A consumer toy brand needs a remote-control dancing robot for children of six and up. It is an armoured character in white, grey and black that drives about the living-room floor on wheels, spins on the spot to music, and lights up at eyes, chest and wheels. The child poses the head and both arms by hand, and they must stay at any angle.

The robot has to stand by itself, switched on or off, in every pose. Children will turn its wheels by hand, hold them while they drive, and lean on an outstretched fist; none of this may break the drive or the joints. Hair must not get into the gears. It must halt gently when the remote loses contact.

The brand's charging lead takes a separate 3.6 V rechargeable pack with a keyed two-pole plug. The pack sits behind a door that only a tool opens, and the door's screw must stay with the door (EN 62115).

A contract toy moulder will build it. Moulds should open in one straight line wherever they can, and assembly is by hand with ordinary screwdrivers.

| Need | Target or limit |
|---|---|
| Yearly volume | 100,000 |
| Height, arms in any pose | at most 290 mm |
| Width | at most 200 mm |
| Mass with battery | at most 600 g |
| Speed | at least 0.3 m/s |
| Stopping distance | at most 100 mm |
| Mat edge to cross | 2.5 mm |
| Arm travel | at least 145° |
| Head travel | at least 50° each way |
| Accessory in each fist | 20 g, on a 9.8 mm round stem with a collar |
| Push on a fist or on the face | 50 N |
| Driving time with lights and sound | at least 25 min |

The designer's answer:

**Standing on two tyres**

The robot is tall, narrow and must spin where it stands, so I start with what touches the floor. Four fixed wheels would stand firmly but scrub as they turn. At 600 g, with a friction of 0.8 and wheels 100 mm apart fore and aft, 4.7 N drags sideways at 50 mm: 0.24 N m to overcome. Over a track of 121 mm that asks about 0.095 N m of each side on a 49 mm wheel radius, nearly four times what driving needs. Two wheels that balance by sensor turn freely, but fall over when switched off. I take two driven wheels, 98 mm across, with a small free roller ahead of the axle and one behind.

The rollers sit 34 mm from the axle and hang 0.2 mm clear of the floor, so the tyres carry the weight. On a mat edge a rigid pair would lift the tyres. The rear roller's pin therefore rises 2.6 mm against two light springs, and the front one's 0.2 mm. With the front roller on a 3 mm mat the body needs to sink 2.6 mm at the back, and it has 2.8 mm.

The wheels flank a drum 101 mm long that holds drive, battery and board low down. The torso stands on its deck at 90 mm and the head starts at 180 mm. The arms hang over the tyres instead of outside them, which keeps the width to about 181 mm. Their lower stop holds the forearms just short of the tread.

**Wheels a child will turn**

Reaching 0.36 m/s in 0.3 s takes 1.2 m/s². At 600 g that is 0.7 N, plus 0.3 N of rolling drag: 0.025 N m per wheel. Climbing a 2.5 mm edge with both tyres takes 5.9 N × 15.5 mm / 2 = 0.046 N m each.

Each wheel gets its own 130-size brushed motor, since one motor can't spin the robot both ways and also drive it straight. A worm drive would be short, but a child who turns the wheel would fight it every time. I use four spur stages, 3 × 3 × 4 × 3.2 = 115:1. At 8,000 rpm the wheel turns at 69 rpm, or 0.36 m/s. With 90 % per stage, 0.7 mN m at the motor gives 0.05 N m at the wheel, and a current limit of 1 A allows 0.16 N m.

A forced wheel is the worst load. The output gear runs free on the axle, and a spring pressed from 9.6 to 6.5 mm at 5.8 N/mm holds its face teeth in a dog with 18 N. It should slip at about 0.3 N m, above the 0.24 N m of a stalled motor. At the output gear's 9.6 mm pitch radius that is 31 N. Over the 6 mm of tooth width still shared once the gear has lifted, at module 0.6 and with a form factor of 0.3, the teeth see about 29 MPa. The gears alternate between acetal and nylon, so no mesh runs like on like.

Both trains lie in one nylon case split through all the shafts, the second turned half round from the first. One motor is ahead of the axle and one behind, which balances them. Each 4 mm steel axle runs in two plain bores about 17 mm apart. The case also keeps hair away from the teeth.

**Joints that stay where they're put**

Clicking detents would hold only at their steps. I squeeze a 14 × 2 rubber ring by 20 % round each shoulder and neck journal, for an estimated 0.2 N m. Even with the whole 40 g arm counted at the grip, 87 mm out, arm and accessory need only 0.06 kg × 9.81 × 0.087 m = 0.05 N m.

A 50 N push at the fist's grip is 4.3 N m at the shoulder. If the joint is at its end, a lug on the acetal pivot takes it against a rib of the torso's back: 388 N at 11.15 mm radius, on 2.3 × 7.6 mm, is 22 MPa. That is why the lug is nearly 8 mm long. The neck post is hollow, so the visor lamp's leads pass through it, and its stops keep them from winding up.

The fist's 10 mm hole takes the accessory's stem, but with 0.2 mm of play and nothing more it would slide out once the fist is turned over. A 9 × 1.5 rubber ring in each fist nips the stem. Stretched by about 7 %, its 1.8 mm² at a modulus of 5 MPa pull with 0.6 N and press on the stem with 2π × 0.6 = 3.8 N all round. At a friction of 0.5 that holds 1.9 N, and the accessory weighs 0.2 N. The ring lies between the fist's roof and a shelf, and goes in before the two halves are glued.

**Shells, light and current**

At 100,000 a year every shell is injection moulded. Most are ABS with 1.5 mm walls, split at a seam so that the halves open straight. The skirt's screw holes and the neck post's bore need slides. Visor, chest lens and the wheels' inner rings are polycarbonate, and the tyres TPE, stretched over six keys.

Lamps in the wheels would need sliding contacts. Instead, one fixed lamp in each end of the drum shines on a translucent disc behind the wheel's windows. Two equal lamp boards light visor and chest.

The pack is three AAA nickel cells, 700 mAh. Two motors at 0.5 A, about 0.1 A of lamps, 0.1 A of sound and 0.03 A of control draw 1.23 A: 34 minutes. The peak is 2.3 A, so plug and slide switch are rated 3 A. Supply leads are 24 AWG, motor pairs 26 AWG, and lamp and speaker pairs 30 AWG. Each kind of load has its own kind of plug, so a lead can't go where it would do harm. The waist leads have a loop that draws out when the drum is opened.

**Closing it up**

The gear trains are laid in the lower case, closed, and the board is screwed on top. Switch, gear case, lamps, rollers and skirts go on the lower drum. Head and arms are finished separately and trapped between the torso halves. The upper drum is screwed to the torso from inside, then the drum is closed from below; belt, wheels and pack follow. There are 59 tapping screws, all 2.3 mm, in three lengths. A cross-head screwdriver drives them all, but the pressed drive parts, the glued fists and trim and the heat-set insert need more than that; the moulder has to be asked. The battery door gets an M2 screw in a brass insert instead, because it is opened at every charge, and a washer on the screw's neck keeps it in the door.

**Against the brief**

- Volume: met in the choice of process; everything that isn't bought, coiled, headed or a circuit board is moulded.
- Height: met, 250 mm to the crest and about 258 mm with an arm straight up, of 290 mm allowed.
- Width: met, about 181 mm of 200 mm.
- Mass: the budget is 475 g, but adding up the pieces gives an estimated 537 g. Under the limit, to be weighed.
- Speed: 0.36 m/s at the motor's rated speed; to be tested on carpet.
- Stopping: to be tested. 0.36 m/s ramped down over 0.3 s is 54 mm. This rests on firmware still to be written, also for a lost signal. A dead stop from full reverse could throw the robot on its back with its arms up. That is unsolved: switch and fuses cut the drive without a ramp, so the run-down has to be worked out, and if it tips the robot, the rear roller must move further back.
- Mat edge: the rollers' travel suffices; the climb is to be tested.
- Arm and head travel: met, 165° where 145° is asked, and 60° each way where 50° is.
- Holding a pose: an estimated 0.2 N m of friction against the 0.05 N m that an arm needs; to be tested.
- Hair: the gears are closed in by case and drum; to be tested.
- Standing in every pose: to be tested. With both arms up and 20 g in each fist I expect it to lean back about 5°, on the rear roller's stop. This stays open: the brand must say whether such a lean will do; if not, the roller springs must be stiffer, which costs the tyres grip at a mat edge.
- Accessory: an estimated 1.9 N of grip from the ring in each fist against the accessory's 0.2 N; to be tested with the fist upside down, and for how easily a child pushes the stem in.
- 50 N push: the shoulder's stop is worked out above; even at the fingertips, 101 mm out, its pressure is 26 MPa, and ABS yields at about 40 MPa. The pivot's hexagon and the wrist have still to be worked out; the rest of the arm and the face are to be tested.
- Forced wheels: the clutch's slip torque is to be tested.
- Driving time: 34 minutes worked from nominal capacity; to be tested.
- Pack and door: the door is met, as only a screwdriver opens it and the washer keeps its screw. The pack's plug is keyed and two-pole, but its type has to be matched to the brand's lead. The price is that the pack has to come out for charging.

design.py (build123d, millimetres) builds the pieces and their assembly, and ends with product, the parts list, where each made piece names the folder of its shop programs. Its other words: bodies: what moves as one, the first standing still; joins: how the copies of a body hold; joints: a tree, each at 0 in the pose drawn; flexible: thin and springy; stops: copies that meet at the end of a range; couples: gears, screws, belts and cables; rolls: how it runs on the floor; springs: their two ends; cables: drawn only; order: each copy with the way it comes from, and how far; show: about six seconds of the product at work; along: threaded on before the wire is fixed; in_place: wound, tied or threaded where it sits; yearly: how many are made in a year; spec: the ratings, loads, sizes and flows of such a product; turn: leaves its place by turning; drives: what moves each axis; tools: tool points with their payload. Part 1 of 3:

FILE: design.py
"""Remote-control dancing robot: two driven wheels, head and arms posed by hand, lights and sound.

x is forward, y the robot's left, z up. Left-hand pieces are the masters; right-hand ones are their mirror images.
An outline is a list of corners (u, v) or (u, v, crown): the side that leaves that corner bows out by its crown.
A body is lofted through rows (height, outline), and "inset" moves its whole skin inward: by WALL it gives the room inside.
"""

import math
from functools import cache, partial

from build123d import *


# ---------------------------------------------------------------- main sizes
AXLE_Z = 49
TRACK = 121
BODY_X = -7  # seam of belt, torso and helmet
SHOULDER_Z = 156.5
ARM_Y = 72  # seam of each arm
HEAD_Z = 180
ARM_DROP = 11
ARM_SWEEP = 165
NECK_TURN = 60  # each way

WALL = 1.5
THIN = 1.4  # trim, lenses and tabs
DRAFT = 1
PIN_DRAFT = 0.6
SHUT_DRAFT = 3  # of windows and notches, beside which the mould's halves shut on each other
SEAM = 0.05  # each half stands back so far at its rim, so that the bosses meet first
PLAY = 0.15
RELIEF = 0.6  # panel steps
LEAD_IN = 0.3
COVE, RIB_COVE = WALL / 2, 0.5  # inside corners of the shells, and the roots of ribs and bosses
FAR = 150

# Tapping screws 2.3 and their bosses
SCREW_D, HEAD_D, HEAD_H = 2.3, 4.4, 1.9
SHORT, USUAL, LONG = 6.5, 8, 10
PILOT_D, CLEAR_D, POST_D, WELL_D, TUBE_D = 1.9, 2.5, 4.8, 5, 7.6
SOCKET = 1  # a post enters its well so far

PLAN, FRONT, SIDE = Plane.XY, Plane.YZ, Plane.XZ
FORWARD, BACK, LEFT, RIGHT, UP, DOWN = (1, 0, 0), (-1, 0, 0), (0, 1, 0), (0, -1, 0), (0, 0, 1), (0, 0, -1)
BOTH = (1, -1)


# ---------------------------------------------------------------- outlines and bodies
def slope(degrees):
    return math.tan(math.radians(degrees))


def polar(radius, degrees):
    return radius * math.cos(math.radians(degrees)), radius * math.sin(math.radians(degrees))


def flipped(outline, axis=0):
    """The outline with its first (0) or second (1) coordinate turned round."""
    return [(*((-u, v) if axis == 0 else (u, -v)), *crown) for u, v, *crown in outline]


def mirrored(half, crowns=(), axis=0):
    """A whole outline from one half. crowns: of the side that first crosses the middle, of each side between, and of the last crossing."""
    crowns = crowns or [0] * (len(half) + 1)
    near = [(*corner, crown) for corner, crown in zip(half, crowns[1:])]
    far = flipped([(*corner, crown) for corner, crown in zip(half, crowns)], axis)[::-1]
    return (near if half[-1][axis] else near[:-1]) + (far if half[0][axis] else far[:-1])


def mirrored_rows(rows, crowns=(), axis=1):
    return [(height, mirrored(half, crowns, axis)) for height, half in rows]


def oblong(u0, u1, v0, v1):
    return [(u0, v0), (u1, v0), (u1, v1), (u0, v1)]


def polygon(across_flats, count, turn=0):
    return [polar(across_flats / 2 / math.cos(math.pi / count), turn + 360 * k / count) for k in range(count)]


def sides(outline):
    """Start, end, crown and outward normal of each side."""
    points = [Vector(*corner[:2]) for corner in outline]
    pairs = list(zip(points, points[1:] + points[:1]))
    out = Vector(0, 0, math.copysign(1, sum(a.cross(b).Z for a, b in pairs)))
    return [(a, b, corner[2] if len(corner) > 2 else 0, (b - a).cross(out).normalized()) for (a, b), corner in zip(pairs, outline)]


def shrunk(outline, steps):
    """The outline with its sides moved inward, all by one step or each by its own."""
    rim = sides(outline)
    steps = steps if isinstance(steps, list) else [steps] * len(rim)
    lean = lambda a, b, crown, normal, end: (normal + (b - a).normalized() * end * math.tan(2 * math.atan(2 * crown / (b - a).length))).normalized()
    points = []
    for k, side in enumerate(rim):
        m, n = lean(*rim[k - 1], 1), lean(*side, -1)
        sine = m.cross(n).Z
        if abs(sine) < 0.3:
            points.append(side[0] - (m + n) * ((steps[k - 1] + steps[k]) / 2 / (1 + m.dot(n))))
        else:
            points.append(side[0] - Vector(steps[k - 1] * n.Y - steps[k] * m.Y, steps[k] * m.X - steps[k - 1] * n.X) / sine)
    return [(p.X, p.Y, crown * (q - p).length / (b - a).length) for p, q, (a, b, crown, _) in zip(points, points[1:] + points[:1], rim)]


def section(plane, outline):
    at = plane.from_local_coords
    return Face(Wire([Edge.make_three_point_arc(at(a), at((a + b) / 2 + normal * crown), at(b)) if crown else Edge.make_line(at(a), at(b)) for a, b, crown, normal in sides(outline)]))


def lofted(plane, rows, inset=0, ruled=True):
    """A body through rows; ruled leaves a crease at each row."""
    sections = []
    for k, (height, outline) in enumerate(rows):
        (low, below), (high, above) = rows[max(k - 1, 0)], rows[min(k + 1, len(rows) - 1)]
        leans = [(q[0] + q[1] - p[0] - p[1]).dot(own[3]) / 2 / (high - low) for own, p, q in zip(sides(outline), sides(below), sides(above))]
        sections.append(section(plane.offset(height), shrunk(outline, [inset * math.hypot(1, lean) for lean in leans])))
    with BuildPart() as body:
        loft(sections, ruled=ruled)
    return body.part


def prism(plane, outline, start=-FAR, end=FAR, inset=0, draft=0, true_at=None):
    """The outline drawn from start to end, narrowing by the draft; it has its own size at start, or at true_at."""
    if not draft:
        return Solid.extrude(section(plane.offset(start), shrunk(outline, inset)), plane.z_dir * (end - start))
    past = 0 if true_at is None else abs(true_at - start)
    return lofted(plane, [(start, shrunk(outline, inset - past * slope(draft))), (end, shrunk(outline, inset + (abs(end - start) - past) * slope(draft)))])


def keeled(plane, outline, reach, inset=0, draft=DRAFT):
    """The outline drawn both ways from a parting plane, where it is widest."""
    far = shrunk(outline, inset + reach * slope(draft))
    return lofted(plane, [(-reach, far), (0, shrunk(outline, inset)), (reach, far)])


def turned(plane, outline, inset=0):
    """The outline (radius, height) revolved about the plane's normal."""
    return Solid.revolve(section(SIDE, shrunk(outline, inset) if inset else outline), 360, Axis.Z).moved(Location(plane))


def rod(plane, d, start, end, draft=0):
    """A round bar along the plane's normal that narrows from start to end by the draft."""
    return turned(plane, [(0, start), (d / 2, start), (d / 2 - abs(end - start) * slope(draft), end), (0, end)])


def beyond(plane, height=0):
    """All that lies behind the plane, up to that height."""
    return prism(plane, oblong(-2 * FAR, 2 * FAR, -2 * FAR, 2 * FAR), -FAR, height)


def facing(point, way):
    return Plane(origin=point, z_dir=way)


def carried(place, plane):
    return Plane(place * plane.location)


def parting(side, way=FORWARD):
    """The parting plane, with its normal toward the half on that side."""
    return facing((0, 0, 0), Vector(way) * side)


def other_hand(piece):
    with BuildPart() as copy:
        add(piece.mirror(Plane.XZ))
    return copy.part


def corners(body, hollow):
    """The edges in which two faces meet sharply: the inside corners if hollow, else the outside edges."""
    faces = {}
    for face in body.faces():
        for edge in face.edges():
            faces.setdefault(edge, []).append(face)
    normals = {edge: [face.normal_at(edge @ 0.5) for face in pair] for edge, pair in faces.items() if len(pair) == 2 and edge.length > 0.2}
    return [edge for edge, (m, n) in normals.items() if m.get_angle(n) > 50 and (m.cross(n).dot(edge % 0.5) < 0) == hollow]


def runs_on(edge, other):
    """Whether the two edges meet end to end without a sharp turn."""
    return any((edge @ s - other @ t).length < 0.01 and (edge % s).get_angle(other % t * (1 if s != t else -1)) < 42 for s in (0, 1) for t in (0, 1))


def coved(body, places, radius=COVE):
    """Rounds the inside corner that passes nearest to each place, as far as it runs."""
    with BuildPart() as piece:
        add(body)
        sharp = corners(piece.part, hollow=True)
        chosen = list(dict.fromkeys(min(sharp, key=lambda edge: edge.distance_to(place)) for place in places))
        for edge in chosen:
            chosen += [other for other in sharp if other not in chosen and runs_on(edge, other)]
        fillet(chosen, radius)
    return piece.part


def eased(room, radius=COVE):
    """A room with all its edges rounded, so that the walls round it meet in coves."""
    return room.fillet(radius, corners(room, hollow=False))


def both_sides(places):
    return [(x, way * y, z) for x, y, z in places for way in BOTH]


# ---------------------------------------------------------------- screw bosses
# A seat is the plane under a screw's head, with its normal toward the driver. grip: what the screw clamps.
def post(seat, grip=WALL, length=45):
    tip = POST_D / 2
    return turned(seat, [(0, -grip), (tip - LEAD_IN, -grip), (tip, -grip - LEAD_IN), (tip + length * slope(PIN_DRAFT), -grip - length), (0, -grip - length)])


def pilot(seat, depth, grip=WALL):
    return turned(seat, [(0, -grip), (PILOT_D / 2 + LEAD_IN, -grip), (PILOT_D / 2, -grip - LEAD_IN), (PILOT_D / 2 - depth * slope(PIN_DRAFT), -grip - depth), (0, -grip - depth)])


def cored_pilot(seat, room, grip=WALL):
    """A pilot hole cored down to the level of the wall."""
    axis = Axis(seat.origin, -seat.z_dir)
    return pilot(seat, max((point - seat.origin).dot(axis.direction) for point, _ in room.find_intersection_points(axis)) - grip - 0.4, grip)


def well(seat, length=50, inset=0):
    """The tube that takes a screw down to its seat, with a socket for the post."""
    outer, mouth = TUBE_D / 2 - inset, -WALL - SOCKET
    floor = [(0, -WALL + inset), (outer, -WALL + inset)] if inset else [(0, -WALL), (WELL_D / 2, -WALL), (WELL_D / 2 + 0.2, mouth), (outer, mouth)]
    return turned(seat, floor + [(outer + (length - mouth) * slope(PIN_DRAFT), length), (0, length)])


def well_bore(seat, length=50):
    return turned(seat, [(0, -WALL - 0.5), (CLEAR_D / 2, -WALL - 0.5), (CLEAR_D / 2, 0), (WELL_D / 2, 0), (WELL_D / 2 + length * slope(PIN_DRAFT), length), (0, length)])


def screw_hole(seat, grip=WALL):
    return rod(seat, CLEAR_D, 1, -grip - 1)


def behind(seat, depth):
    """The plane so far under a seat, facing the other way: a well on it takes a trim piece's post from outside."""
    return facing(seat.origin - seat.z_dir * depth, -seat.z_dir)


def post_socket(seat, length, inset=0):
    """The tube in which a trim piece's post stands; its floor lies under the seat."""
    return rod(seat, TUBE_D - 2 * inset, -inset, -length, -PIN_DRAFT)


# ---------------------------------------------------------------- friction joints
JOURNAL_D, JOURNAL_L = 14, 3.7
FLANGE_D, LUG_R = 20, 12
RING_CORD, RING_SEAT_D, RING_LAND = 2, 17.2, 1.1  # O-ring 14 x 2, squeezed by 20 %: about 0.2 N m
BEARING_WALL = 3.2
STOP_R, NECK_LUG_T, ARM_LUG_T = 10.4, 2.4, 8
ARM_LUG_R, ARM_STOP_R, ARM_STOP_BACK = 12.3, 10, 3  # the shoulder's stops stand so far behind the seam; 50 N on a fist puts 22 MPa on them


def journal_bore(mouth):
    """The bore behind a joint's outer face, with the seat of its friction ring."""
    bore = JOURNAL_D / 2 + PLAY
    return turned(mouth, [(0, 1), (bore, 1), (bore, 0.15 - RING_LAND), (RING_SEAT_D / 2, -RING_LAND), (RING_SEAT_D / 2, -BEARING_WALL - 1), (0, -BEARING_WALL - 1)])


# ---------------------------------------------------------------- lamp board
LAMP_PITCH, LAMP_W, LAMP_TOP, LAMP_DROP, BOARD_T = 20, 28, 4, 16, 1.6
LAMP_BOTTOM = LAMP_DROP + 3
LAMP_GRIP = BOARD_T + 2 * THIN

# ---------------------------------------------------------------- head: origin on the neck's axis, under the jaw
SKULL = mirrored_rows([
    (-3, [(19, 8.5), (16, 13), (6, 22.3), (0, 23.5), (-14, 22), (-20, 15)]),
    (17, [(25.5, 11), (21.5, 16), (7, 26.5), (0, 28.5), (-20, 25.5), (-26, 17)]),
    (33, [(27.5, 12.5), (24, 18), (7.5, 26.5), (0, 28), (-20, 25), (-26, 17)]),
    (46, [(27.5, 11.5), (23.5, 17), (8, 25.5), (0, 27), (-20, 24), (-26, 17)])], (0.6, 0, 0.8, 0, 0, 0.8, 2))
JAW_LINE = [(0, -0.5), (40, 0.3), (40, 60), (-40, 60), (-40, 0.3)]
HELMET = mirrored_rows([
    (14, [(27, 18), (0, 29.5), (-27, 26.5), (-34.5, 18)]),
    (41, [(30, 17.5), (0, 30), (-35, 27.7), (-41.5, 19)]),
    (50, [(31.5, 16), (0, 30), (-34, 27.2), (-40.5, 18.5)]),
    (56.5, [(29, 12.5), (0, 29.3), (-31.5, 26), (-38.5, 17)]),
    (69, [(22, 5), (0, 17.5), (-29.5, 16), (-33, 9)])], (0.8, 3, 0.3, 0.9, 1.8))
HELMET_HEM = [(40, 33), (5, 33), (3, 17.3), (0, 17), (-50, 22), (-50, 80), (40, 80)]
CROWN = [(y, [(38, 10), (38, 53 - drop, 3), (0, 68 - drop, 0.2), (-27, 66.6 - drop, 1), (-50, 58 - drop), (-50, 10)]) for y, drop in ((-33, 13), (0, 0), (33, 13))]
CREST_SIDE = [(25, 56), (17.5, 67.5, 0.2), (0, 69.3, 0.3), (-29, 67.4), (-34, 56)]
CREST = mirrored_rows([(55, [(30, 7.5), (0, 10), (-36, 7.5)]), (72, [(30, 2.5), (0, 4.5), (-36, 2.5)])])
EAR_Y, EAR_ROOT = 35, 24
EAR_FOOT = [(0, 51), (4, 49.5), (10, 42), (11.5, 36), (6.5, 19), (3, 14.5), (0, 14), (-15, 15), (-22, 28), (-21.5, 48.5)]
EAR_TOP = [(0, 45), (1.5, 44.5), (4.3, 40.5), (5.5, 36.5), (2.2, 21), (1.2, 19.5), (0, 19), (-7, 19.5), (-13.5, 28), (-12.5, 44)]
EAR_PANEL = [(0, 44), (5.8, 36.5), (1.8, 21), (0, 20.5), (-6, 21), (-12, 28.5), (-11.5, 43)]
FACE_OPENING = mirrored([(16, 12), (21, 14), (26.7, 20.5), (26.7, 42), (22.5, 42), (19.5, 39), (9.5, 39), (6, 35.5)])
FACE_TOP, FACE_BACK, VISOR_TOP, VISOR_BACK, FRAME_T, SHELF_T = 43.5, 5.5, 41.5, 3, 2.2, 1.8
FACE_FRAME = mirrored([(16, 12), (21, 14), (26.4, 20.5), (26.4, 42), (15, 42), (14, FACE_TOP)])
VISOR_WINDOW = mirrored([(4.5, 20.5), (7.5, 17), (16, 18.5), (24.8, 21), (24.8, 31.5), (23, 34.5), (13, 34.5), (6, 32.5)])
WINDOW_LAND = [(0, 18), (10.8, 18), (12.9, 35), (0, 35)]  # side view of a land behind each end of the window, where the frame would run out to a feather edge
WINDOW_LAND_Y = 24
BROW = mirrored([(6, 32.7), (13, 34.7), (22.5, 34.7), (22.5, 35.9), (12.8, 35.9), (5.8, 33.9)])  # a bead over the window
VISOR = mirrored([(15, 15), (27, 18), (27, 38), (15, 38), (14, VISOR_TOP)])
# Plan of a rib in each ear of the helmet's back: its notch takes the visor's edge and backs the face against a thumb
VISOR_RIB = [(-35, 23), (VISOR_BACK - PLAY, 23.4), (VISOR_BACK - PLAY, 25.3), (4.3, 25.8), (4.3, 27), (-0.5, 32), (-0.5, EAR_Y), (-35, EAR_Y)]
VISOR_RIB_Z, VISOR_RIB_T = 24, 1
VISOR_RIB_ROOTS = both_sides([(x, y, VISOR_RIB_Z + way * 0.7) for x, y in ((-4, 33.4), (-23, 26)) for way in BOTH])
TEMPLE_PANEL = [(23, 50.5), (35, 49.5), (35, 55.5), (27.5, 55.5), (23, 53.5)]
NAPE_PANEL = [(26, 52), (35, 51), (35, 55.5), (26, 54.5)]
CHEEK_PANEL = [(30, 19), (25.5, 17), (14.5, 6), (11.5, 4.5), (20.5, 1.5), (30, 10)]
SMILE = [(-11, 5.2, 2.2), (11, 5.2, -0.9)]
NAPE_COVES = [(-37, 0, 22), (-22, 0, 1.5), (-28, 0, 20), (-37, 0, 61), *both_sides([(-14, 3.5, 67), (-13, 33, 36), (-6.5, 33, 44)])]  # hem, jaw, crest and ears
FACE_TAB_X, FACE_SCREW_Z = 20.5, 47.5
HELMET_SEATS = [facing(point, BACK) for point in ((6, 0, 56.5), (0, 12, 7.5), (0, -12, 7.5))]
FACE_SEATS = [facing((FACE_TAB_X - LAMP_GRIP, way * LAMP_PITCH / 2, FACE_SCREW_Z), BACK) for way in BOTH]
NECK_HEX, NECK_BORE = 14, 9
PLINTH_Z = 177.8
NECK_COLLAR = PLINTH_Z - HEAD_Z + 0.2


@cache
def skull(inset):
    return lofted(PLAN, SKULL, inset)


@cache
def helmet_dome(inset):
    return lofted(PLAN, HELMET, inset) & lofted(SIDE, CROWN, inset, ruled=False)


def ear_limit(y):
    return prism(PLAN, mirrored([(30, y - 10.5), (0, y), (-30, y - 0.8)], axis=1), 0, 60)


@cache
def head_body(inset):
    ear = lofted(SIDE, [(EAR_ROOT, EAR_FOOT), (EAR_Y + 0.5, EAR_TOP)], inset) & ear_limit(EAR_Y - inset)
    with BuildPart() as body:
        add(helmet_dome(inset) & prism(SIDE, HELMET_HEM, inset=inset))
        add([prism(FRONT, oblong(way * 25, way * 35, 31, 42.2), 5.5, 40, -inset, -PIN_DRAFT) for way in BOTH], mode=Mode.SUBTRACT)
        add(skull(inset) & prism(SIDE, JAW_LINE, inset=inset))
        add(lofted(PLAN, CREST, inset) & prism(SIDE, CREST_SIDE, inset=inset))
        add([ear, ear.mirror(Plane.XZ)])
    return body.part


def neck_notch():
    return prism(PLAN, polygon(NECK_HEX, 6, 30), -3, 4, -0.1)


def helmet_half(side, bosses, holes, panels):
    ear_panel = prism(SIDE, EAR_PANEL, EAR_Y - 3, EAR_Y + 1, draft=10) & ear_limit(EAR_Y + RELIEF)
    with BuildPart() as room:
        add([head_body(WALL), beyond(parting(side), SEAM)])
        add(bosses, mode=Mode.SUBTRACT)
    with BuildPart() as half:
        add(head_body(0))
        add([ear_panel, ear_panel.mirror(Plane.XZ)])
        add(panels, mode=Mode.SUBTRACT)
        add(room.part, mode=Mode.SUBTRACT)
        add([*holes, neck_notch()], mode=Mode.SUBTRACT)
    return half.part


def face_opening():
    return prism(FRONT, FACE_OPENING, -1, 40, draft=-PIN_DRAFT, true_at=FACE_BACK)


@cache
def make_helmet_front():
    temple = prism(FRONT, TEMPLE_PANEL, -1, 35, draft=-DRAFT) - helmet_dome(0.4)
    cheek = prism(FRONT, CHEEK_PANEL, 3, 30, draft=-DRAFT) - skull(RELIEF)
    smile = prism(FRONT, SMILE, 15, 30) - skull(RELIEF)
    room = head_body(WALL)
    posts = [post(seat) for seat in HELMET_SEATS] + [post(seat, LAMP_GRIP) for seat in FACE_SEATS]
    pilots = [cored_pilot(seat, room) for seat in HELMET_SEATS] + [cored_pilot(seat, room, LAMP_GRIP) for seat in FACE_SEATS]
    return helmet_half(1, posts, [*pilots, face_opening()], [temple, temple.mirror(Plane.XZ), cheek + smile + cheek.mirror(Plane.XZ)])


def visor_ribs():
    layer = prism(FRONT, oblong(0, 40, VISOR_RIB_Z - VISOR_RIB_T / 2, VISOR_RIB_Z + VISOR_RIB_T / 2), FACE_BACK, -40, draft=-PIN_DRAFT)
    rib = prism(PLAN, VISOR_RIB) & layer & head_body(WALL / 2)
    return [rib, rib.mirror(Plane.XZ)]


@cache
def make_helmet_back():
    nape = prism(FRONT, NAPE_PANEL, 1, -40, draft=-DRAFT) - helmet_dome(0.4)
    with BuildPart() as half:
        add(coved(helmet_half(-1, [well(seat) for seat in HELMET_SEATS], [well_bore(seat) for seat in HELMET_SEATS], [nape, nape.mirror(Plane.XZ)]), NAPE_COVES))
        add(visor_ribs())
    return coved(half.part, VISOR_RIB_ROOTS, RIB_COVE)


def face_layer(outline, back, inset, thickness, tab_x, top, windows=()):
    """A curved sheet of the face, with a shelf and an upright tab for the two screws."""
    with BuildPart() as room:
        add(skull(inset + thickness))
        add(prism(FRONT, oblong(-14.3, 14.3, top - SHELF_T, 60), tab_x - THIN, 40, draft=-DRAFT), mode=Mode.SUBTRACT)
    with BuildPart() as layer:
        add(skull(inset))
        add(prism(FRONT, outline, back, 40, PLAY, PIN_DRAFT), mode=Mode.INTERSECT)
        add([room.part, *windows], mode=Mode.SUBTRACT)
        with BuildSketch(FRONT.offset(tab_x - THIN)):
            with Locations((0, top - 1)):
                Rectangle(LAMP_W - 1, FACE_SCREW_Z + LAMP_TOP - top + 1, align=(Align.CENTER, Align.MIN))
            with Locations(*[(way * LAMP_PITCH / 2, FACE_SCREW_Z) for way in BOTH]):
                Circle(CLEAR_D / 2, mode=Mode.SUBTRACT)
        extrude(amount=THIN)
    return layer.part


@cache
def make_face_frame():
    land = prism(FRONT, oblong(WINDOW_LAND_Y, 30, 10, 40), -1, 15, draft=PIN_DRAFT, true_at=12) & prism(SIDE, WINDOW_LAND)
    window = prism(FRONT, VISOR_WINDOW, 1, 40, draft=-PIN_DRAFT, true_at=20) - [land, land.mirror(Plane.XZ)]
    with BuildPart() as frame:
        add(face_layer(FACE_FRAME, FACE_BACK, 0, FRAME_T, FACE_TAB_X, FACE_TOP, [window]))
        add(prism(FRONT, BROW, 12, 32, draft=PIN_DRAFT, true_at=20) & skull(-RELIEF) - skull(1))
    return frame.part


@cache
def make_visor():
    return face_layer(VISOR, VISOR_BACK, FRAME_T + PLAY, THIN, FACE_TAB_X - THIN, VISOR_TOP)


def neck_bore():
    return rod(PLAN, NECK_BORE + 0.1, NECK_COLLAR - JOURNAL_L - NECK_LUG_T - 0.5, 25, -DRAFT)


@cache
def make_neck_post():
    """A hollow spool: its hexagon is keyed in the jaw, its journal turns in the torso, and a lug on its foot meets two stops."""
    collar, foot = NECK_COLLAR, NECK_COLLAR - JOURNAL_L
    bore, rim, cone, sole = NECK_BORE / 2, FLANGE_D / 2, 0.18, foot - NECK_LUG_T
    root, half = polar(STOP_R, 90 - NECK_TURN)
    with BuildPart() as spool:
        add(turned(PLAN, [(0, sole), (bore, sole), (rim, sole + cone), (rim, foot - cone), (JOURNAL_D / 2, foot), (JOURNAL_D / 2, collar), (rim, collar + cone), (rim, -0.6 - cone),
                          (bore + 2, -0.6), (bore + 2, 1.3), (rim - 1.5, 1.3 + cone), (rim - 1.5, 2.9 - cone), (bore + 0.15, 2.9), (0, 2.9)]))
        with BuildSketch(PLAN.offset(-1)):
            RegularPolygon(NECK_HEX / 2, 6, major_radius=False, rotation=30)
        extrude(amount=3)
        add(prism(FRONT, oblong(-half, half, sole + cone, foot - cone), rim - 3, LUG_R, draft=PIN_DRAFT, true_at=root))
        add(prism(FRONT, oblong(-4, 4, collar + 0.1, -0.7), bore + 1, 15, draft=PIN_DRAFT, true_at=14))
        add(neck_bore(), mode=Mode.SUBTRACT)
    return spool.part


# ---------------------------------------------------------------- torso: origin on the floor under the neck
WAIST_Z, WAIST_FLOOR = 90, 2.8
CHEST = mirrored_rows([
    (114, [(27.5, 17.5), (23.5, 36), (16, 39), (0, 42.5), (-18, 39.5), (-26, 24)]),
    (182, [(36, 17.5), (32, 36), (24.5, 39), (0, 42.5), (-20, 39.5), (-27, 24)])], (0, 0, 0.3, -0.4, 0, 1.5, 0))
CHEST_SIDE = [(0, 177.5), (8, 177), (31, 166.5), (40, 154), (40, 100), (-40, 100), (-40, 174), (-12, 177)]
CHEST_FRONT = mirrored([(14, 118), (21, 129.5), (35, 133.5), (48, 141), (48, 170), (30, 186)])
CHEST_RAKE = 5
BELLY = mirrored_rows([
    (86, [(30.5, 9), (24, 15), (16, 19), (0, 21), (-14, 19), (-20, 12)]),
    (100, [(30.5, 10), (25, 18), (17, 24), (0, 27), (-15, 24), (-21, 14)]),
    (120, [(30, 15), (26, 27), (18, 32), (0, 34.5), (-17, 31), (-23, 18)]),
    (142, [(28, 17), (23, 31), (16, 35), (0, 38), (-17, 34), (-24, 20)])], (0, 0, 0, 0.3, 0, 1, 0))
WAIST_LINE = [(0, WAIST_Z), (50, WAIST_Z + 0.6), (50, 150), (-50, 150), (-50, WAIST_Z + 0.6)]
RIDGE = mirrored_rows([(110, [(32.5, 10.5), (20, 13)]), (128, [(33.8, 16), (20, 19)]), (168, [(34.3, 16.5), (20, 19.5)])])
BUCKLER = mirrored_rows([(92, [(41.3, 7), (37.5, 11), (15, 18)]), (111, [(40, 8), (33, 23.5), (15, 29)]), (123, [(39.5, 8.5), (33, 24), (15, 30)])])
BUCKLER_SIDE = [(16, 95), (48, 99), (48, 102.5), (28, 124), (16, 124)]
THROAT = mirrored_rows([(165.3, [(45, 13), (22.5, 12.5)]), (182, [(45, 21), (6, 18)])])
PLINTH = mirrored([(19.5, 8), (8, 16), (0, 16.5), (-8, 16), (-16, 8)], axis=1)
BOSS_ROOT, BOSS_TOP, BOSS_FACE, BOSS_WALL = (16.5, 39), (14.5, 47), 47, 2.4
RIB_PLATES = [[(34.5, 133), (23, 131.5), (31.5, 124.5)], [(22, 130.5), (19, 125), (25, 121), (30.5, 123.5)]]
TONGUE = mirrored([(10, 130), (10, 127.5), (8, 118), (9.5, 114)])
BUCKLER_SEAM = mirrored([(0, 110.5), (5, 111), (12.5, 114.5), (12.5, 113.5), (5, 110), (0, 109.5)])
STRIP = mirrored([(10.5, 130), (10.5, 127.5), (8.5, 118), (11.5, 115.5), (15.5, 128), (16, 161), (14, 166), (17, 168.5), (28.5, 177.5), (28.5, 181)])
STRIP_T, COLLAR_BACK = 1.2, 3
STRIP_PEG_D, STRIP_PEG_L = 2, 3
STRIP_PEGS = [facing((33.8, way * 11.1, 121.8), BACK) for way in BOTH]  # behind the tips of the two prongs
MESH = [(20.5, 160), (31.5, 165), (33.5, 164), (33, 139.5), (24, 137), (21, 143.5)]
MESH_PITCH, MESH_STUD, MESH_DEPTH, MESH_LIP = 2, 1.3, 0.3, [-0.5, -0.5, -0.6, -1, -1, -1]
LENS_Z, LENS_D, LENS_FACE = 137, 26, 35.3
PIPS, PIP_R, PIP_D = 6, 2.6, 1.8  # round the one in the middle
LENS_SEAT_X, LENS_SCREW_Z = 23.5, 154
LENS_SEATS = [facing((LENS_SEAT_X, way * LAMP_PITCH / 2, LENS_SCREW_Z), BACK) for way in BOTH]
TORSO_SEATS = [Plane((x, way * y, z), x_dir=UP, z_dir=BACK) for x, y, z in ((10, 28, 168.5), (9, 19, 104)) for way in BOTH]
SPEAKER_D, SPEAKER_H, SPEAKER_X, SPEAKER_Z, SPEAKER_SCREWS = 27, 5.5, -23.5, 149, 38
SPEAKER = facing((SPEAKER_X, 0, SPEAKER_Z), FORWARD)
SPEAKER_SEATS = [facing((SPEAKER_X + SPEAKER_H + WALL, way * SPEAKER_SCREWS / 2, SPEAKER_Z), FORWARD) for way in BOTH]
SPEAKER_GRIP = WALL + 0.2  # the strap is bent over the magnet
GRILLE = [(-8, 12), (-4, 19), (0, 21), (4, 19), (8, 12)]  # height and length of each slot
WAIST_SCREWS, WAIST_LAP, CABLE_WAY = (11, 22), 4, (8, 13)
WAIST_NOTCH = [(pitch + POST_D + 0.6) / 2 for pitch in WAIST_SCREWS]
CLAMP_TOP = WAIST_Z + WAIST_FLOOR + WALL + 0.2
WAIST_SEATS = [facing((u * WAIST_SCREWS[0] / 2, v * WAIST_SCREWS[1] / 2, WAIST_Z - WALL), DOWN) for u in BOTH for v in BOTH]
SHOULDERS = [facing((0, way * BOSS_FACE, SHOULDER_Z), (0, way, 0)) for way in BOTH]
NECK = facing((0, 0, PLINTH_Z), UP)
# A place on each inside corner that is rounded: between the walls, and at the roots of ledges, ribs and bosses
CHEST_COVES = [(29, 0, 93), (39, 0, 99.5), (31, 0, 163.5), (18, 0, 174.5), *both_sides([(32.5, 15, 145), (13, 43.5, 156.5), (16.5, 39.5, 156.5), (16, 38, 171.5), (21.5, 15.5, 169),
               (26.5, 26, 135), (18.5, 14, 169.5), (28, 15.5, 98), (29.5, 23.5, 120)])]
CHEST_ROOTS = both_sides([(8, 22.5, 96), (8, 22, 94.5), (32.5, 10, 158), (9.5, 38.8, 138.4)])
BACK_COVES = [(-19, 0, 93), (-24.5, 0, 121.5), (-25.5, 0, 174), *both_sides([(-13, 43.5, 156.5), (-16, 40, 156.5), (-21, 26.5, 133), (-9, 39.5, 139)])]
BACK_ROOTS = [(-25, 0, 134), (-25, 0, 136.5),
              *both_sides([(-7, 22.5, 96), (-7, 22, 94.5), (-13, 32, 169.5), (-13, 32, 167.5), (-10, 18.3, 108), (-10, 19.7, 108), (-25, 19, 146.5), (-9.5, 37, 142.5), (-9, 39.5, 142.5)])]


@cache
def chest(inset):
    return lofted(PLAN, CHEST, inset)


@cache
def belly(inset):
    return lofted(PLAN, BELLY, inset)


@cache
def breastplate(inset):
    """Chest and centre ridge under the sloping shoulders, with the throat cut in."""
    with BuildPart() as body:
        add(chest(inset))
        add(keeled(FRONT, CHEST_FRONT, 38, inset, CHEST_RAKE), mode=Mode.INTERSECT)
        add(lofted(PLAN, RIDGE, inset))
        add(prism(SIDE, CHEST_SIDE, inset=inset), mode=Mode.INTERSECT)
        add(lofted(PLAN, [(height - inset, outline) for height, outline in THROAT], -inset / 2).rotate(Axis((22.5, 0, THROAT[0][0]), LEFT), 2), mode=Mode.SUBTRACT)
    return body.part


def buckler(inset):
    return lofted(PLAN, BUCKLER, inset) & prism(SIDE, BUCKLER_SIDE, inset=inset)


def plinth(inset, top):
    return prism(PLAN, PLINTH, 163, 182, inset) & keeled(FRONT, oblong(-30, 30, 150, top), 25, draft=PIN_DRAFT)


@cache
def torso_body(inset):
    depth, wall = inset * BEARING_WALL / WALL, inset * BOSS_WALL / WALL
    boss = turned(facing((0, 0, SHOULDER_Z), LEFT), [(0, 36), (BOSS_ROOT[0] - wall, 36), (BOSS_ROOT[0] - wall, BOSS_ROOT[1]), (BOSS_TOP[0] - wall - 0.4, BOSS_TOP[1] + 1), (0, BOSS_TOP[1] + 1)])
    boss &= keeled(FRONT, oblong(0, BOSS_FACE - depth, 130, 180), 20, draft=PIN_DRAFT)
    with BuildPart() as body:
        add(breastplate(inset))
        add(belly(inset) & prism(SIDE, WAIST_LINE, inset=inset * WAIST_FLOOR / WALL))
        add(buckler(inset))
        add([plinth(inset, PLINTH_Z - depth), boss, boss.mirror(Plane.XZ)])
    return body.part


def torso_notches():
    x, y = WAIST_NOTCH
    return [*map(journal_bore, (*SHOULDERS, NECK)), keeled(FRONT, oblong(-y, y, WAIST_Z - 1, WAIST_Z + 4), x, -0.2, SHUT_DRAFT)]


def waist_ledges(side):
    """The waist clamp slides in under them, and they back it up against its screws"""
    edge = WAIST_NOTCH[1] + 1
    return [prism(FRONT, oblong(way * edge, way * 30, CLAMP_TOP + 0.25, CLAMP_TOP + 0.25 + THIN), side * SEAM, side * 30, draft=-PIN_DRAFT) for way in BOTH]


def torso_half(side, plates, bosses, holes):
    neck_pad = keeled(FRONT, oblong(-14, 14, PLINTH_Z - BEARING_WALL, 180), 28, draft=-PIN_DRAFT)
    with BuildPart() as room:
        add(torso_body(WALL))
        add(neck_pad, mode=Mode.SUBTRACT)
        add(beyond(parting(side), SEAM))
        add([*bosses, *waist_ledges(side)], mode=Mode.SUBTRACT)
    with BuildPart() as half:
        add([torso_body(0), *plates])
        add(room.part, mode=Mode.SUBTRACT)
        add([*holes, *torso_notches()], mode=Mode.SUBTRACT)
    return half.part


def lens_hole():
    return rod(facing((0, 0, LENS_Z), FORWARD), LENS_D + 2 * PLAY + 0.2, 26, 40)


@cache
def make_torso_front():
    ribs = [prism(FRONT, outline, 10, 35, draft=DRAFT) & belly(-RELIEF) - belly(1) for plate in RIB_PLATES for outline in (plate, flipped(plate))]
    tongue = prism(FRONT, TONGUE, 32, 40, PLAY) & lofted(PLAN, RIDGE, -STRIP_T)
    seam = prism(FRONT, BUCKLER_SEAM, 30, 45) - buckler(0.5)
    floors = [seat.offset(-BOARD_T - THIN) for seat in LENS_SEATS]
    bosses = [*map(post, TORSO_SEATS), *(post_socket(floor, 12) for floor in floors)]
    holes = [cored_pilot(seat, torso_body(WALL)) for seat in TORSO_SEATS] + [well_bore(behind(floor, THIN), 12) for floor in floors]
    holes += [rod(peg, STRIP_PEG_D + 0.1, -1, STRIP_PEG_L) for peg in STRIP_PEGS]
    windows = [prism(FRONT, outline, 22, 40) for outline in (MESH, flipped(MESH))]
    half = torso_half(1, [*ribs, tongue], bosses, [*holes, *windows, lens_hole(), seam])
    return coved(coved(half, CHEST_COVES), CHEST_ROOTS, RIB_COVE)


def joint_stops():
    """Ribs on whose ends the lugs of shoulders and neck land flat"""
    inner, pad, reach = BOSS_FACE - JOURNAL_L - ARM_LUG_T, PLINTH_Z - BEARING_WALL, 2.6
    stops = [prism(FRONT, oblong(way * inner, way * BOSS_FACE, SHOULDER_Z + up * ARM_STOP_R, SHOULDER_Z + up * (ARM_STOP_R + 3)), -ARM_STOP_BACK - SEAM, -30, draft=-PIN_DRAFT) for way in BOTH for up in BOTH]
    for way in BOTH:
        near, far, low = way * STOP_R, way * (STOP_R + reach), pad - NECK_LUG_T - 0.5
        stops.append(prism(FRONT, oblong(near, far, low, 180), -SEAM, -28, draft=-PIN_DRAFT))
        stops.append(prism(PLAN, [(-SEAM, near), (reach * slope(90 - NECK_TURN) - SEAM, far), (-SEAM, far)], low, pad - 0.3))
    return stops


def shoulder_braces():
    """Ribs that carry each shoulder's lower stop down into the belly's wall, and tie its upper stop to the nearest screw"""
    top, (_, y, z) = SHOULDER_Z - ARM_LUG_R - 0.5, TORSO_SEATS[0].origin
    outlines = [[(35.3, top), (BOSS_FACE, top), (BOSS_FACE, top - 1.2), (36.8, top - 1.2), (35.6, 122), (33.1, 122)], oblong(y, 36, z - 0.6, z + 0.6)]
    return [prism(FRONT, outline, start, -30, draft=-PIN_DRAFT) for rib, start in zip(outlines, (-SEAM, -ARM_STOP_BACK - 0.5)) for outline in (rib, flipped(rib))]


@cache
def make_torso_back():
    cup = turned(SPEAKER, [(SPEAKER_D / 2 - 1, -5), (SPEAKER_D / 2 + 1.5, -5), (SPEAKER_D / 2 + 1.3, 2), (SPEAKER_D / 2 + 0.3, 2), (SPEAKER_D / 2 + 0.1, 0), (SPEAKER_D / 2 - 1, 0)])
    ties = [prism(FRONT, oblong(y, 2 * y, z - THIN / 2, z + THIN / 2), -0.5, -30, draft=-PIN_DRAFT) for _, y, z in (seat.origin for seat in TORSO_SEATS[2:])]
    gussets = [prism(FRONT, oblong(y - 0.55, y + 0.55, z, z + 25), 1, -30, draft=-PIN_DRAFT) & prism(SIDE, [(-1, z - 1), (-1, z + 4.5), (-30, z + 22), (-30, z - 1)]) for _, y, z in (seat.origin for seat in TORSO_SEATS[2:])]
    bosses = [*map(well, TORSO_SEATS), *(post(seat, SPEAKER_GRIP) for seat in SPEAKER_SEATS), cup, *joint_stops(), *shoulder_braces(), *ties, *gussets]
    with BuildPart() as grille:
        with BuildSketch(FRONT.offset(SPEAKER_X - 0.5)):
            for height, length in GRILLE:
                with Locations((0, SPEAKER_Z + height)):
                    SlotOverall(length, WALL)
        extrude(amount=-6)
    holes = [*map(well_bore, TORSO_SEATS), *(cored_pilot(seat, torso_body(WALL), SPEAKER_GRIP) for seat in SPEAKER_SEATS), grille.part]
    return coved(coved(torso_half(-1, [], bosses, holes), BACK_COVES), BACK_ROOTS, RIB_COVE)


@cache
def make_chest_strip():
    """Centre strip and collar: a plate that lies on the torso, with two posts behind it. Its prongs are pegged and cemented."""
    with BuildPart() as room:
        add(breastplate(-SEAM))
        add([post(seat, LAMP_GRIP, 10) for seat in LENS_SEATS], mode=Mode.SUBTRACT)
    with BuildPart() as strip:
        add(breastplate(-STRIP_T))
        add(prism(FRONT, STRIP, COLLAR_BACK, 40, draft=PIN_DRAFT, true_at=30), mode=Mode.INTERSECT)
        add(room.part, mode=Mode.SUBTRACT)
        add([plinth(-PLAY, 181), belly(-SEAM) & beyond(PLAN, 125), buckler(-PLAY), lens_hole(), *(pilot(seat, 6.3, LAMP_GRIP) for seat in LENS_SEATS)], mode=Mode.SUBTRACT)
        add([rod(peg, STRIP_PEG_D, -0.3, STRIP_PEG_L, DRAFT) for peg in STRIP_PEGS])
    return strip.part


@cache
def make_mesh_panel_left():
    """A studded plate that fills its window, with a lip behind the chest's wall."""
    middle = Vector(sum(u for u, _ in MESH), sum(v for _, v in MESH)) / len(MESH)
    field = section(PLAN, shrunk(MESH, 1))
    with BuildPart() as studs:
        with BuildSketch(FRONT.offset(22)):
            grid = [middle + Vector(*polar(i * MESH_PITCH, 45)) + Vector(*polar(j * MESH_PITCH, 135)) for i in range(-9, 10) for j in range(-9, 10)]
            with Locations(*[point for point in grid if field.is_inside(point)]):
                Rectangle(MESH_STUD, MESH_STUD, rotation=45)
        extrude(amount=18)
        add(chest(MESH_DEPTH), mode=Mode.INTERSECT)
    with BuildPart() as panel:
        add(prism(FRONT, shrunk(MESH, MESH_LIP), 22, 40) & chest(WALL))
        add(prism(FRONT, MESH, 22, 40, 0.1) & chest(2 * MESH_DEPTH))
        add(studs.part)
        add(chest(WALL + 1), mode=Mode.SUBTRACT)
    return panel.part


@cache
def make_mesh_panel_right():
    return other_hand(make_mesh_panel_left())


@cache
def make_chest_lens():
    """Origin in the middle of its face, z forward and y up."""
    rim, back = LENS_D / 2, LENS_SEAT_X + BOARD_T - LENS_FACE
    with BuildPart() as lens:
        add(turned(PLAN, [(0, -0.4, 0.3), (4, -1.2), (4.5, -2.2), (6, -2.2), (6.3, -1.2), (7.3, -1.2), (7.6, -2), (11.3, 0.6), (12.4, 0.9), (rim, 0.3), (rim + 0.15, back),
                          (rim - THIN + 0.15, back), (rim - THIN, -1.3), (8, -3.5), (0, -3.5)]))
        for turn in range(0, 360, 45):
            spoke = Plane.XZ.rotated((0, 0, turn))
            add([prism(spoke, [(7, -2.4), (7, -1.4), (11.3, 0.9), (11.8, -0.3)], way * 0.4, way * 1.2) for way in BOTH])
        with BuildSketch(PLAN.offset(-1.2)):
            Circle(PIP_D / 2)
            with PolarLocations(PIP_R, PIPS):
                Circle(PIP_D / 2)
        extrude(amount=1.2, taper=12)
        with BuildSketch(PLAN.offset(back)):
            Rectangle(LAMP_W, LENS_SCREW_Z - LENS_Z + LAMP_TOP, align=(Align.CENTER, Align.MIN))
            Circle(LAMP_W / 2)
            Circle(rim - 0.5, mode=Mode.SUBTRACT)
            with Locations(*[(way * LAMP_PITCH / 2, LENS_SCREW_Z - LENS_Z) for way in BOTH]):
                Circle(CLEAR_D / 2, mode=Mode.SUBTRACT)
        extrude(amount=THIN)
    return coved(lens.part, [(0, rim - THIN, -1.3), (0, rim, back + THIN)], THIN / 2)


@cache
def make_speaker_clamp():
    """A ribbed strap across the speaker's magnet"""
    with BuildPart() as strap:
        with BuildSketch():
            SlotCenterToCenter(SPEAKER_SCREWS, 8)
            with GridLocations(SPEAKER_SCREWS, 1, 2, 1):
                Circle(CLEAR_D / 2, mode=Mode.SUBTRACT)
        extrude(amount=WALL)
        with BuildSketch(PLAN.offset(WALL)):
            with GridLocations(1, 5, 1, 2):
                Rectangle(SPEAKER_SCREWS - 8, 1.2)
        extrude(amount=1.5, taper=2)
    return strap.part


@cache
def make_waist_clamp():
    """Lies on the torso's floor and draws it down on the drum's deck"""
    x, y = WAIST_NOTCH
    with BuildPart() as clamp:
        add(prism(SIDE, WAIST_LINE, inset=WAIST_FLOOR))
        add(prism(PLAN, oblong(-x, x, -y, y), WAIST_Z, CLAMP_TOP, -WAIST_LAP), mode=Mode.INTERSECT)
        add([rod(seat, POST_D, -WALL - 0.3, -WALL - 8, PIN_DRAFT) for seat in WAIST_SEATS])
        add([pilot(seat, 9, WALL + 0.3) for seat in WAIST_SEATS], mode=Mode.SUBTRACT)
        with BuildSketch(PLAN.offset(WAIST_Z)):
            RectangleRounded(*CABLE_WAY, 3)
        extrude(amount=10, mode=Mode.SUBTRACT)
    return clamp.part


# ---------------------------------------------------------------- arm: origin on the shoulder's axis, in the arm's seam; y is outward
ELBOW_DROP, FOREARM_TILT = 35, 8
FOREARM = Location((0, 0, -ELBOW_DROP), (0, FOREARM_TILT, 0))
ALONG, BESIDE = carried(FOREARM, FRONT), carried(FOREARM, SIDE)  # across the forearm, and its side view
UPPER_ARM = [(z, [(x, 0, 0.4), (u, out, 2), (-u, out, 0.4), (-x, 0, 0.4), (-u, inner, 2), (u, inner, 0.4)]) for z, x, u, out, inner in (
    (-56, 13, 10.5, 10, -10), (-32, 13.5, 11, 11.5, -12), (-20, 12.5, 10.5, 11, -11), (-10, 13.5, 10.3, 10.2, -11.5), (0, 13.5, 10.3, 9, -11.5), (17, 13.5, 10.3, 2, -11.5))]
UPPER_ARM_SIDE = [(6, 14.5), (-6, 14.5), (-16, 4), (-16, -31, 1.5), (4, -51), (16, -52), (16, 4)]
TRUNNION_AF, TRUNNION_END = 25, ARM_Y - BOSS_FACE - 0.2
PIVOT_HEX, PIVOT_DEPTH, PIVOT_BORE = 11.8, 7, 8.6
LUG_ANGLE = ARM_DROP - ARM_SWEEP / 2
PIVOT_SEAT = facing((0, -TRUNNION_END + PIVOT_DEPTH - WALL, 0), RIGHT)


def forearm_row(x, half, top, bottom):
    return x, mirrored([(0, top), (0.6 * half, top - 0.2 * half), (half, 0.3 * top), (half - 0.5, 0.4 * bottom), (0.55 * half, bottom + 0.13 * half), (0, bottom)], (0, 0.3, 0.5, 0.5, 0.6, 0.3, 0))


GAUNTLET = [forearm_row(*row) for row in ((2, 13.5, 14, -15), (16, 14.5, 18, -16.5), (30, 14, 17.5, -15.5), (50, 11.5, 11.5, -13))]
CUFF = [forearm_row(*row) for row in ((46, 12, 12.5, -13), (51, 12.5, 12, -12.5), (58, 13, 12.5, -15))]
CUFF_SIDE = [(47, 20), (44, -20), (53.5, -20), (57, 20)]
BANDS = [[(20, 22), (22, 22, -2), (16, -20), (14, -20, 2)], [(51, 15), (53.5, 15, -1), (46, -16), (43.5, -16, 1)]]
SPINE = [(22, 0), (22, 19.5, 1.2), (50, 13), (50, 0)]
CHEVRON_IN, CHEVRONS_IN = [(0, 6), (2.5, 9), (6, -0.5), (1.5, -9.5), (-1, -6.5), (2, -0.5)], (24.5, 33)
GUARD = [(-25, 4), (-22.5, 7.5), (-9, 10), (3.5, 15.5, 2), (50.5, 7.5), (48.5, -8), (8, -16.5, 3)]
GUARD_WINDOW = [(-11, 2.5, -1), (1, 5.5), (9, 11), (43, 3.5), (44.5, 0), (43.5, -3.5), (6.5, -12, 2)]
GUARD_FACE = [(x, [(-5, 24), (y - 8.5, 24, 8.5), (y - 8.5, -24), (-5, -24)]) for x, y in ((-30, 17.5), (12, 18), (54, 14.5))]
GUARD_RIM, GUARD_GAP = 4.5, 0.25
CHEVRON_OUT, CHEVRONS_OUT = [(2, 6.5), (0, 2.5), (0.5, -5.5), (3, -9), (0.5, -9), (-2, -5.5), (-2.5, 2.5), (0, 6.5)], ((10.5, 1), (18.5, 0.87), (25, 0.75))
WRIST_X, WRIST_D = 57, 12
WRIST = FOREARM * Location((WRIST_X, 0, 0))
TANG_T, TANG_W, TANG_SCREW = THIN, 8, (41.5, -3)


def on_forearm(x, y, z):
    return (FOREARM * Location((x, y, z))).position


ARM_SEATS = [facing(point, RIGHT) for point in ((1, -WALL, -18.5), on_forearm(9, -WALL, -6))]
TANG_SEAT = facing(on_forearm(TANG_SCREW[0], -TANG_T - WALL, TANG_SCREW[1]), RIGHT)
TANG_GRIP = WALL + 2 * TANG_T
ARM_COVES = [(-3, -11.5, -43), (53, -11.5, -43), (0, -12, 12.5)]  # elbow, cuff and shoulder
ARM_ROOTS = [(-2.5, -16.5, 0), (1, -5.5, 14), (-1, -5.5, 14)]  # of the pivot's post and of the fin
GUARD_SEATS = [facing(on_forearm(x, y, z), RIGHT) for x, y, z in ((-5, 8, 6.6), (20, 7, 11.5))]

# Shoulder armour, in the arm's frame
ARMOUR_SEAM = [(-22, -20), (17, -20, 0.8), (15.7, 8, 1), (9.3, 21, 1.5), (-4.5, 30.7, 0.8), (-14, 32.6), (-20.5, 31.5), (-22, 14)]
ARMOUR_ENDS = {1: [(-21, -20), (11, -20, 0.8), (8.5, 4, 0.7), (1.5, 13.5, 1), (-6.5, 21.5, 0.4), (-12, 26), (-19, 28), (-20, 12)],  # front and back
               -1: [(-21, -20), (14.5, -20, 0.8), (12, 6.5, 0.9), (5, 17.5, 1.3), (-6.5, 26, 0.6), (-13, 28.5), (-19.5, 28.5), (-20, 13)]}

ARMOUR_PLAN = mirrored_rows([(-22, [(15, -30), (16.5, -5), (12, 22)]), (10, [(16, -30), (17, -5), (11.5, 22)]), (36, [(14, -30), (10, -5), (4, 22)])], (0, 0, 0.8, 0), 0)
ARMOUR_HEM = [(-30, 0), (-9, -1), (20, -15), (20, 40), (-30, 40)]
ARMOUR_MIDDLE = [(-30, 14), (-14.5, 14), (-7, 2.5), (20, -10), (20, 40), (-30, 40)]
ARMOUR_CAP = [(-6, 16.5), (20, 15), (20, 40), (-23, 40)]
ARMOUR_GROOVE = (0.9, 0.4)  # width and depth, under each plate's edge
ARMOUR_COLLAR = [(-12, 27.5), (-21.5, 28), (-24, 21), (-22, 14), (-12, 14)]
FIN_T, FIN_AT, FIN_RIM = 1.6, (-9, 20.5), 3.8  # a forked fin on the arm, which the armour's upper screw clamps
FIN_SEAT, FIN_GRIP = facing((-WALL - FIN_T / 2, *FIN_AT), BACK), WALL + FIN_T
ARMOUR_SEAT = facing((-WALL, 0, 2), BACK)  # its boss passes through the arm
ARMOUR_SEATS = [FIN_SEAT, ARMOUR_SEAT]


@cache
def gauntlet(inset):
    return lofted(ALONG, GAUNTLET, inset, ruled=False)


@cache
def guard_face(inset):
    return lofted(ALONG, GUARD_FACE, inset, ruled=False)


def upper_arm(inset):
    return lofted(PLAN, UPPER_ARM, inset) & keeled(SIDE, UPPER_ARM_SIDE, 18, inset, 3)


def cuff(inset):
    return lofted(ALONG, CUFF, inset) & keeled(BESIDE, CUFF_SIDE, 15, inset)


@cache
def arm_body(inset):
    with BuildPart() as body:
        add(upper_arm(inset))
        add(gauntlet(inset) & keeled(BESIDE, oblong(GAUNTLET[0][0], 60, -30, 30), 20, inset + 0.1))
        add(cuff(inset))
    return body.part


def trunnion(inset):
    return prism(SIDE, polygon(TRUNNION_AF, 8, 22.5), -1, TRUNNION_END - inset, inset, 1.5, TRUNNION_END)


def guard_panel(inset):
    return prism(BESIDE, GUARD_WINDOW, -3, -20, inset + PLAY, DRAFT, -16) & guard_face(inset + 0.2)


def arm_notches():
    wrist = rod(facing(WRIST.position, ALONG.z_dir), WRIST_D + 0.2, 1, -6)
    armour_post, armour_well = (rod(ARMOUR_SEAT, d + 0.45, way * 8, way * 16) for d, way in ((POST_D, -1), (TUBE_D, 1)))
    return [wrist, armour_post, armour_well]


def arm_half(side, plates, rooms, bosses, holes):
    under_guard = prism(BESIDE, GUARD, -5, -22, -GUARD_GAP, -DRAFT, -14) + prism(BESIDE, oblong(0, 45, -25, 0), -4, -22)
    bands = [keeled(BESIDE, outline, 20) - under_guard & gauntlet(-RELIEF) - gauntlet(1) for outline in BANDS]
    spine = keeled(BESIDE, SPINE, 2.5, draft=12) - gauntlet(1)
    with BuildPart() as room:
        add([arm_body(WALL), *rooms])
        add(beyond(parting(side, LEFT), SEAM))
        add(bosses, mode=Mode.SUBTRACT)
    with BuildPart() as half:
        add(arm_body(0))
        add([*bands, spine])
        add(plates)
        add(room.part, mode=Mode.SUBTRACT)
        add([*holes, *arm_notches()], mode=Mode.SUBTRACT)
    return half.part


@cache
def make_arm_outer_left():
    ribs = [prism(BESIDE, [(x + u, v * size) for u, v in CHEVRON_OUT], -10, -20) & guard_face(0.2 - RELIEF) for x, size in CHEVRONS_OUT]
    bosses = [*map(post, ARM_SEATS), post(TANG_SEAT, TANG_GRIP), *(post_socket(seat, 12) for seat in GUARD_SEATS)]
    holes = [pilot(seat, depth) for seat, depth in zip(ARM_SEATS, (11, 15))] + [pilot(TANG_SEAT, 9, TANG_GRIP)] + [well_bore(behind(seat, WALL), 14) for seat in GUARD_SEATS]
    return arm_half(1, [guard_panel(0), *ribs], [guard_panel(WALL)], bosses, holes)


def armour_fin():
    y, z = FIN_AT
    half, tip = CLEAR_D / 2, y - 2.4
    with BuildPart() as fin:
        add(prism(SIDE, oblong(-FIN_T / 2, FIN_T / 2, 13, z + FIN_RIM), 0, -tip, draft=PIN_DRAFT, true_at=-y))
        add(prism(FRONT, [(tip - 1, z - half - 0.1), (y, z - half, half), (y, z + half), (tip - 1, z + half + 0.1)], -FIN_T, FIN_T), mode=Mode.SUBTRACT)
    return fin.part


@cache
def make_arm_inner_left():
    chevrons = [prism(BESIDE, [(x + u, v) for u, v in CHEVRON_IN], 5, 20) - gauntlet(0.5) for x in CHEVRONS_IN]
    socket = Plane(PIVOT_SEAT.origin, x_dir=FORWARD, z_dir=RIGHT)
    key = polygon(PIVOT_HEX, 6, LUG_ANGLE)
    bosses = [*map(well, ARM_SEATS), rod(TANG_SEAT, TUBE_D, -WALL, 15, -PIN_DRAFT), prism(socket, key, PIVOT_DEPTH, -2 * WALL, -WALL - 0.4, DRAFT), rod(socket, POST_D + 0.2, -WALL, -WALL - 8, PIN_DRAFT)]
    holes = [*map(well_bore, (*ARM_SEATS, TANG_SEAT)), prism(socket, key, -WALL, PIVOT_DEPTH, -0.02, -DRAFT), pilot(socket, 9), *chevrons]
    half = arm_half(-1, [trunnion(0), armour_fin()], [eased(trunnion(WALL))], bosses, holes)
    key_root = [socket.offset(PIVOT_DEPTH - WALL).from_local_coords(polar(PIVOT_HEX / 2 + WALL, LUG_ANGLE + turn)) for turn in range(30, 360, 60)]
    return coved(coved(half, [*ARM_COVES, *key_root]), ARM_ROOTS, RIB_COVE)


@cache
def make_guard_left():
    with BuildPart() as guard:
        add(prism(BESIDE, GUARD, -2, -22, 0, -DRAFT, -14) & guard_face(0))
        add(eased(prism(BESIDE, GUARD, 0, -22, THIN, DRAFT, -14) & guard_face(THIN)), mode=Mode.SUBTRACT)
        add(guard_face(GUARD_RIM), mode=Mode.SUBTRACT)
        for body in (gauntlet, upper_arm, cuff):
            add(body(-GUARD_GAP), mode=Mode.SUBTRACT)
        add([post(seat, length=10) & guard_face(THIN / 2) for seat in GUARD_SEATS])
        add([prism(BESIDE, GUARD_WINDOW, -3, -20, 0, DRAFT, -16), *(pilot(seat, 5.5) for seat in GUARD_SEATS)], mode=Mode.SUBTRACT)
    return guard.part


@cache
def armour_body(side, inset):
    return lofted(FRONT, [(-18, ARMOUR_ENDS[side]), (0, ARMOUR_SEAM), (18, ARMOUR_ENDS[side])], inset, ruled=False) & lofted(PLAN, ARMOUR_PLAN, inset, ruled=False)


def armour_collar(inset):
    return keeled(FRONT, ARMOUR_COLLAR, 17, inset, 2) & lofted(PLAN, ARMOUR_PLAN, inset + 0.9, ruled=False)


def armour_notch():
    """The way of the trunnion through the armour's inner wall."""
    flat, side = 5.6, TRUNNION_AF / 2 + 0.55
    return prism(SIDE, mirrored([(side, -20), (side, flat), (flat, side), (0, side + flat * slope(SHUT_DRAFT))]), 10, 30)


def armour_half(side, bosses, holes):
    """Three plates that lap over each other like scales."""
    with BuildPart() as room:
        add([armour_body(side, 2 * RELIEF + THIN), armour_collar(WALL + RELIEF), beyond(parting(side), SEAM)])
        add(bosses, mode=Mode.SUBTRACT)
    with BuildPart() as half:
        for layer, outline in enumerate((ARMOUR_CAP, ARMOUR_MIDDLE, ARMOUR_HEM)):
            add(armour_body(side, layer * RELIEF) & prism(FRONT, outline, -side, side * 20, draft=DRAFT))
        for layer, outline in enumerate((ARMOUR_CAP, ARMOUR_MIDDLE)):
            edge = prism(FRONT, outline, -2 * side, side * 21, -ARMOUR_GROOVE[0], -DRAFT) - prism(FRONT, outline, -3 * side, side * 22, 0.1, DRAFT)
            add(edge - armour_body(side, (layer + 1) * RELIEF + ARMOUR_GROOVE[1]), mode=Mode.SUBTRACT)
        add(armour_collar(0))
        add(room.part, mode=Mode.SUBTRACT)
        add([*holes, armour_notch()], mode=Mode.SUBTRACT)
    return half.part


@cache
def make_armour_front_left():
    grips = list(zip(ARMOUR_SEATS, (FIN_GRIP, WALL)))
    return armour_half(1, [post(seat, grip) for seat, grip in grips], [cored_pilot(seat, armour_body(1, 2 * RELIEF + THIN), grip) for seat, grip in grips])


@cache
def make_armour_back_left():
    return armour_half(-1, [rod(FIN_SEAT, TUBE_D, -WALL, 20, -PIN_DRAFT), well(ARMOUR_SEAT, 20)], [well_bore(seat, 20) for seat in ARMOUR_SEATS])


# Fist: origin at the wrist, x along the forearm
HAND_SIDE = [(0, 10), (3, 13), (15, 13.3), (22, 11.2), (22, -11), (20, -13.5), (3, -14.5), (0, -11)]
HAND_PLAN = [(-1, 9.5), (3, 12, 0.5), (20, 12), (24, 9), (24, 5.5), (21, 4), (13, -1), (9.6, -3), (9, -10), (2, -10), (-1, -7)]
KNUCKLE_PAD = [(2.3, 9), (3.5, 10.5), (14, 11.8, 1), (17, 9), (16.5, -8, 1), (13, -11.5), (3.5, -11.5), (2.3, -10)]
KNUCKLE_DOME = [(x, [(5, 16), (y - 1.6, 16, 1.6), (y - 1.6, -16), (5, -16)]) for x, y in ((-1, 13.7), (9, 14.7), (19, 13.7))]
THUMB = [(2.5, -4), (9.5, -3.5), (9.5, 9.5), (7.5, 12), (3.5, 11.5), (2, 6)]
FINGER_PLAN = [(7, 8), (23, 9.8), (26, 7.5), (27.3, 4.5), (27.8, 0), (27.3, -7.5), (26, -9), (14, -10), (12, -8), (11.5, -4), (7, -3)]
FINGER_TOP, FINGER_PITCH, FINGER_EDGE = 10.5, 5.8, 0.9
GRIP_X, GRIP_D = 17.5, 10
GRIP_RING = (9, 1.5)  # O-ring that nips an accessory's stem of 9.8: about 1.9 N
GRIP_RING_Z = FINGER_TOP - WALL - GRIP_RING[1] / 2
FIST_ROOM = [(1.6, 0), (2.4, 9), (4, 10.4), (19, 10.4), (21.5, 7.5), (24.6, 5), (25.6, 0), (25, -6.8), (14.6, -7.6), (13.8, -2), (8.3, -1.8), (7.4, -8.4), (3, -8.4), (2.2, -6.5)]
TANG_RIB = [(-4.5, 0.5), (-4.5, 4.3), (-11, 2), (-11, 0.5)]
THUMB_ROOM = oblong(4, 7, -2, 8)
PEG, PEG_D, PEG_L = facing((10, 0, -1), LEFT), 2.4, 4


def fist_limit(inset):
    return keeled(SIDE, oblong(-5, 40, FINGER_TOP - 4 * FINGER_PITCH, FINGER_TOP), 14, inset, 2)


def wrist_neck(inset):
    return turned(FRONT, [(0, 4), (WRIST_D / 2 - inset, 4), (WRIST_D / 2 - inset, inset - 4.8), (0, inset - 5.2)])


def ring_bed():
    """A shelf under the fist's roof, and two ribs on it that keep the grip's ring in the middle"""
    low = GRIP_RING_Z - GRIP_RING[1] / 2
    outlines = [oblong(GRIP_X - 7, 30, low - 1.25, low + 0.1), *(oblong(GRIP_X + way * 4.6 - 0.6, GRIP_X + way * 4.6 + 0.6, low - 0.5, 12) for way in BOTH)]
    return [keeled(SIDE, outline, 14, draft=-PIN_DRAFT) for outline in outlines]


def fist_room():
    with BuildPart() as room:
        add(prism(PLAN, FIST_ROOM) & fist_limit(WALL))
        add(ring_bed(), mode=Mode.SUBTRACT)
        add([prism(SIDE, THUMB_ROOM, 0, 11, draft=DRAFT), wrist_neck(WALL)])
    return room.part
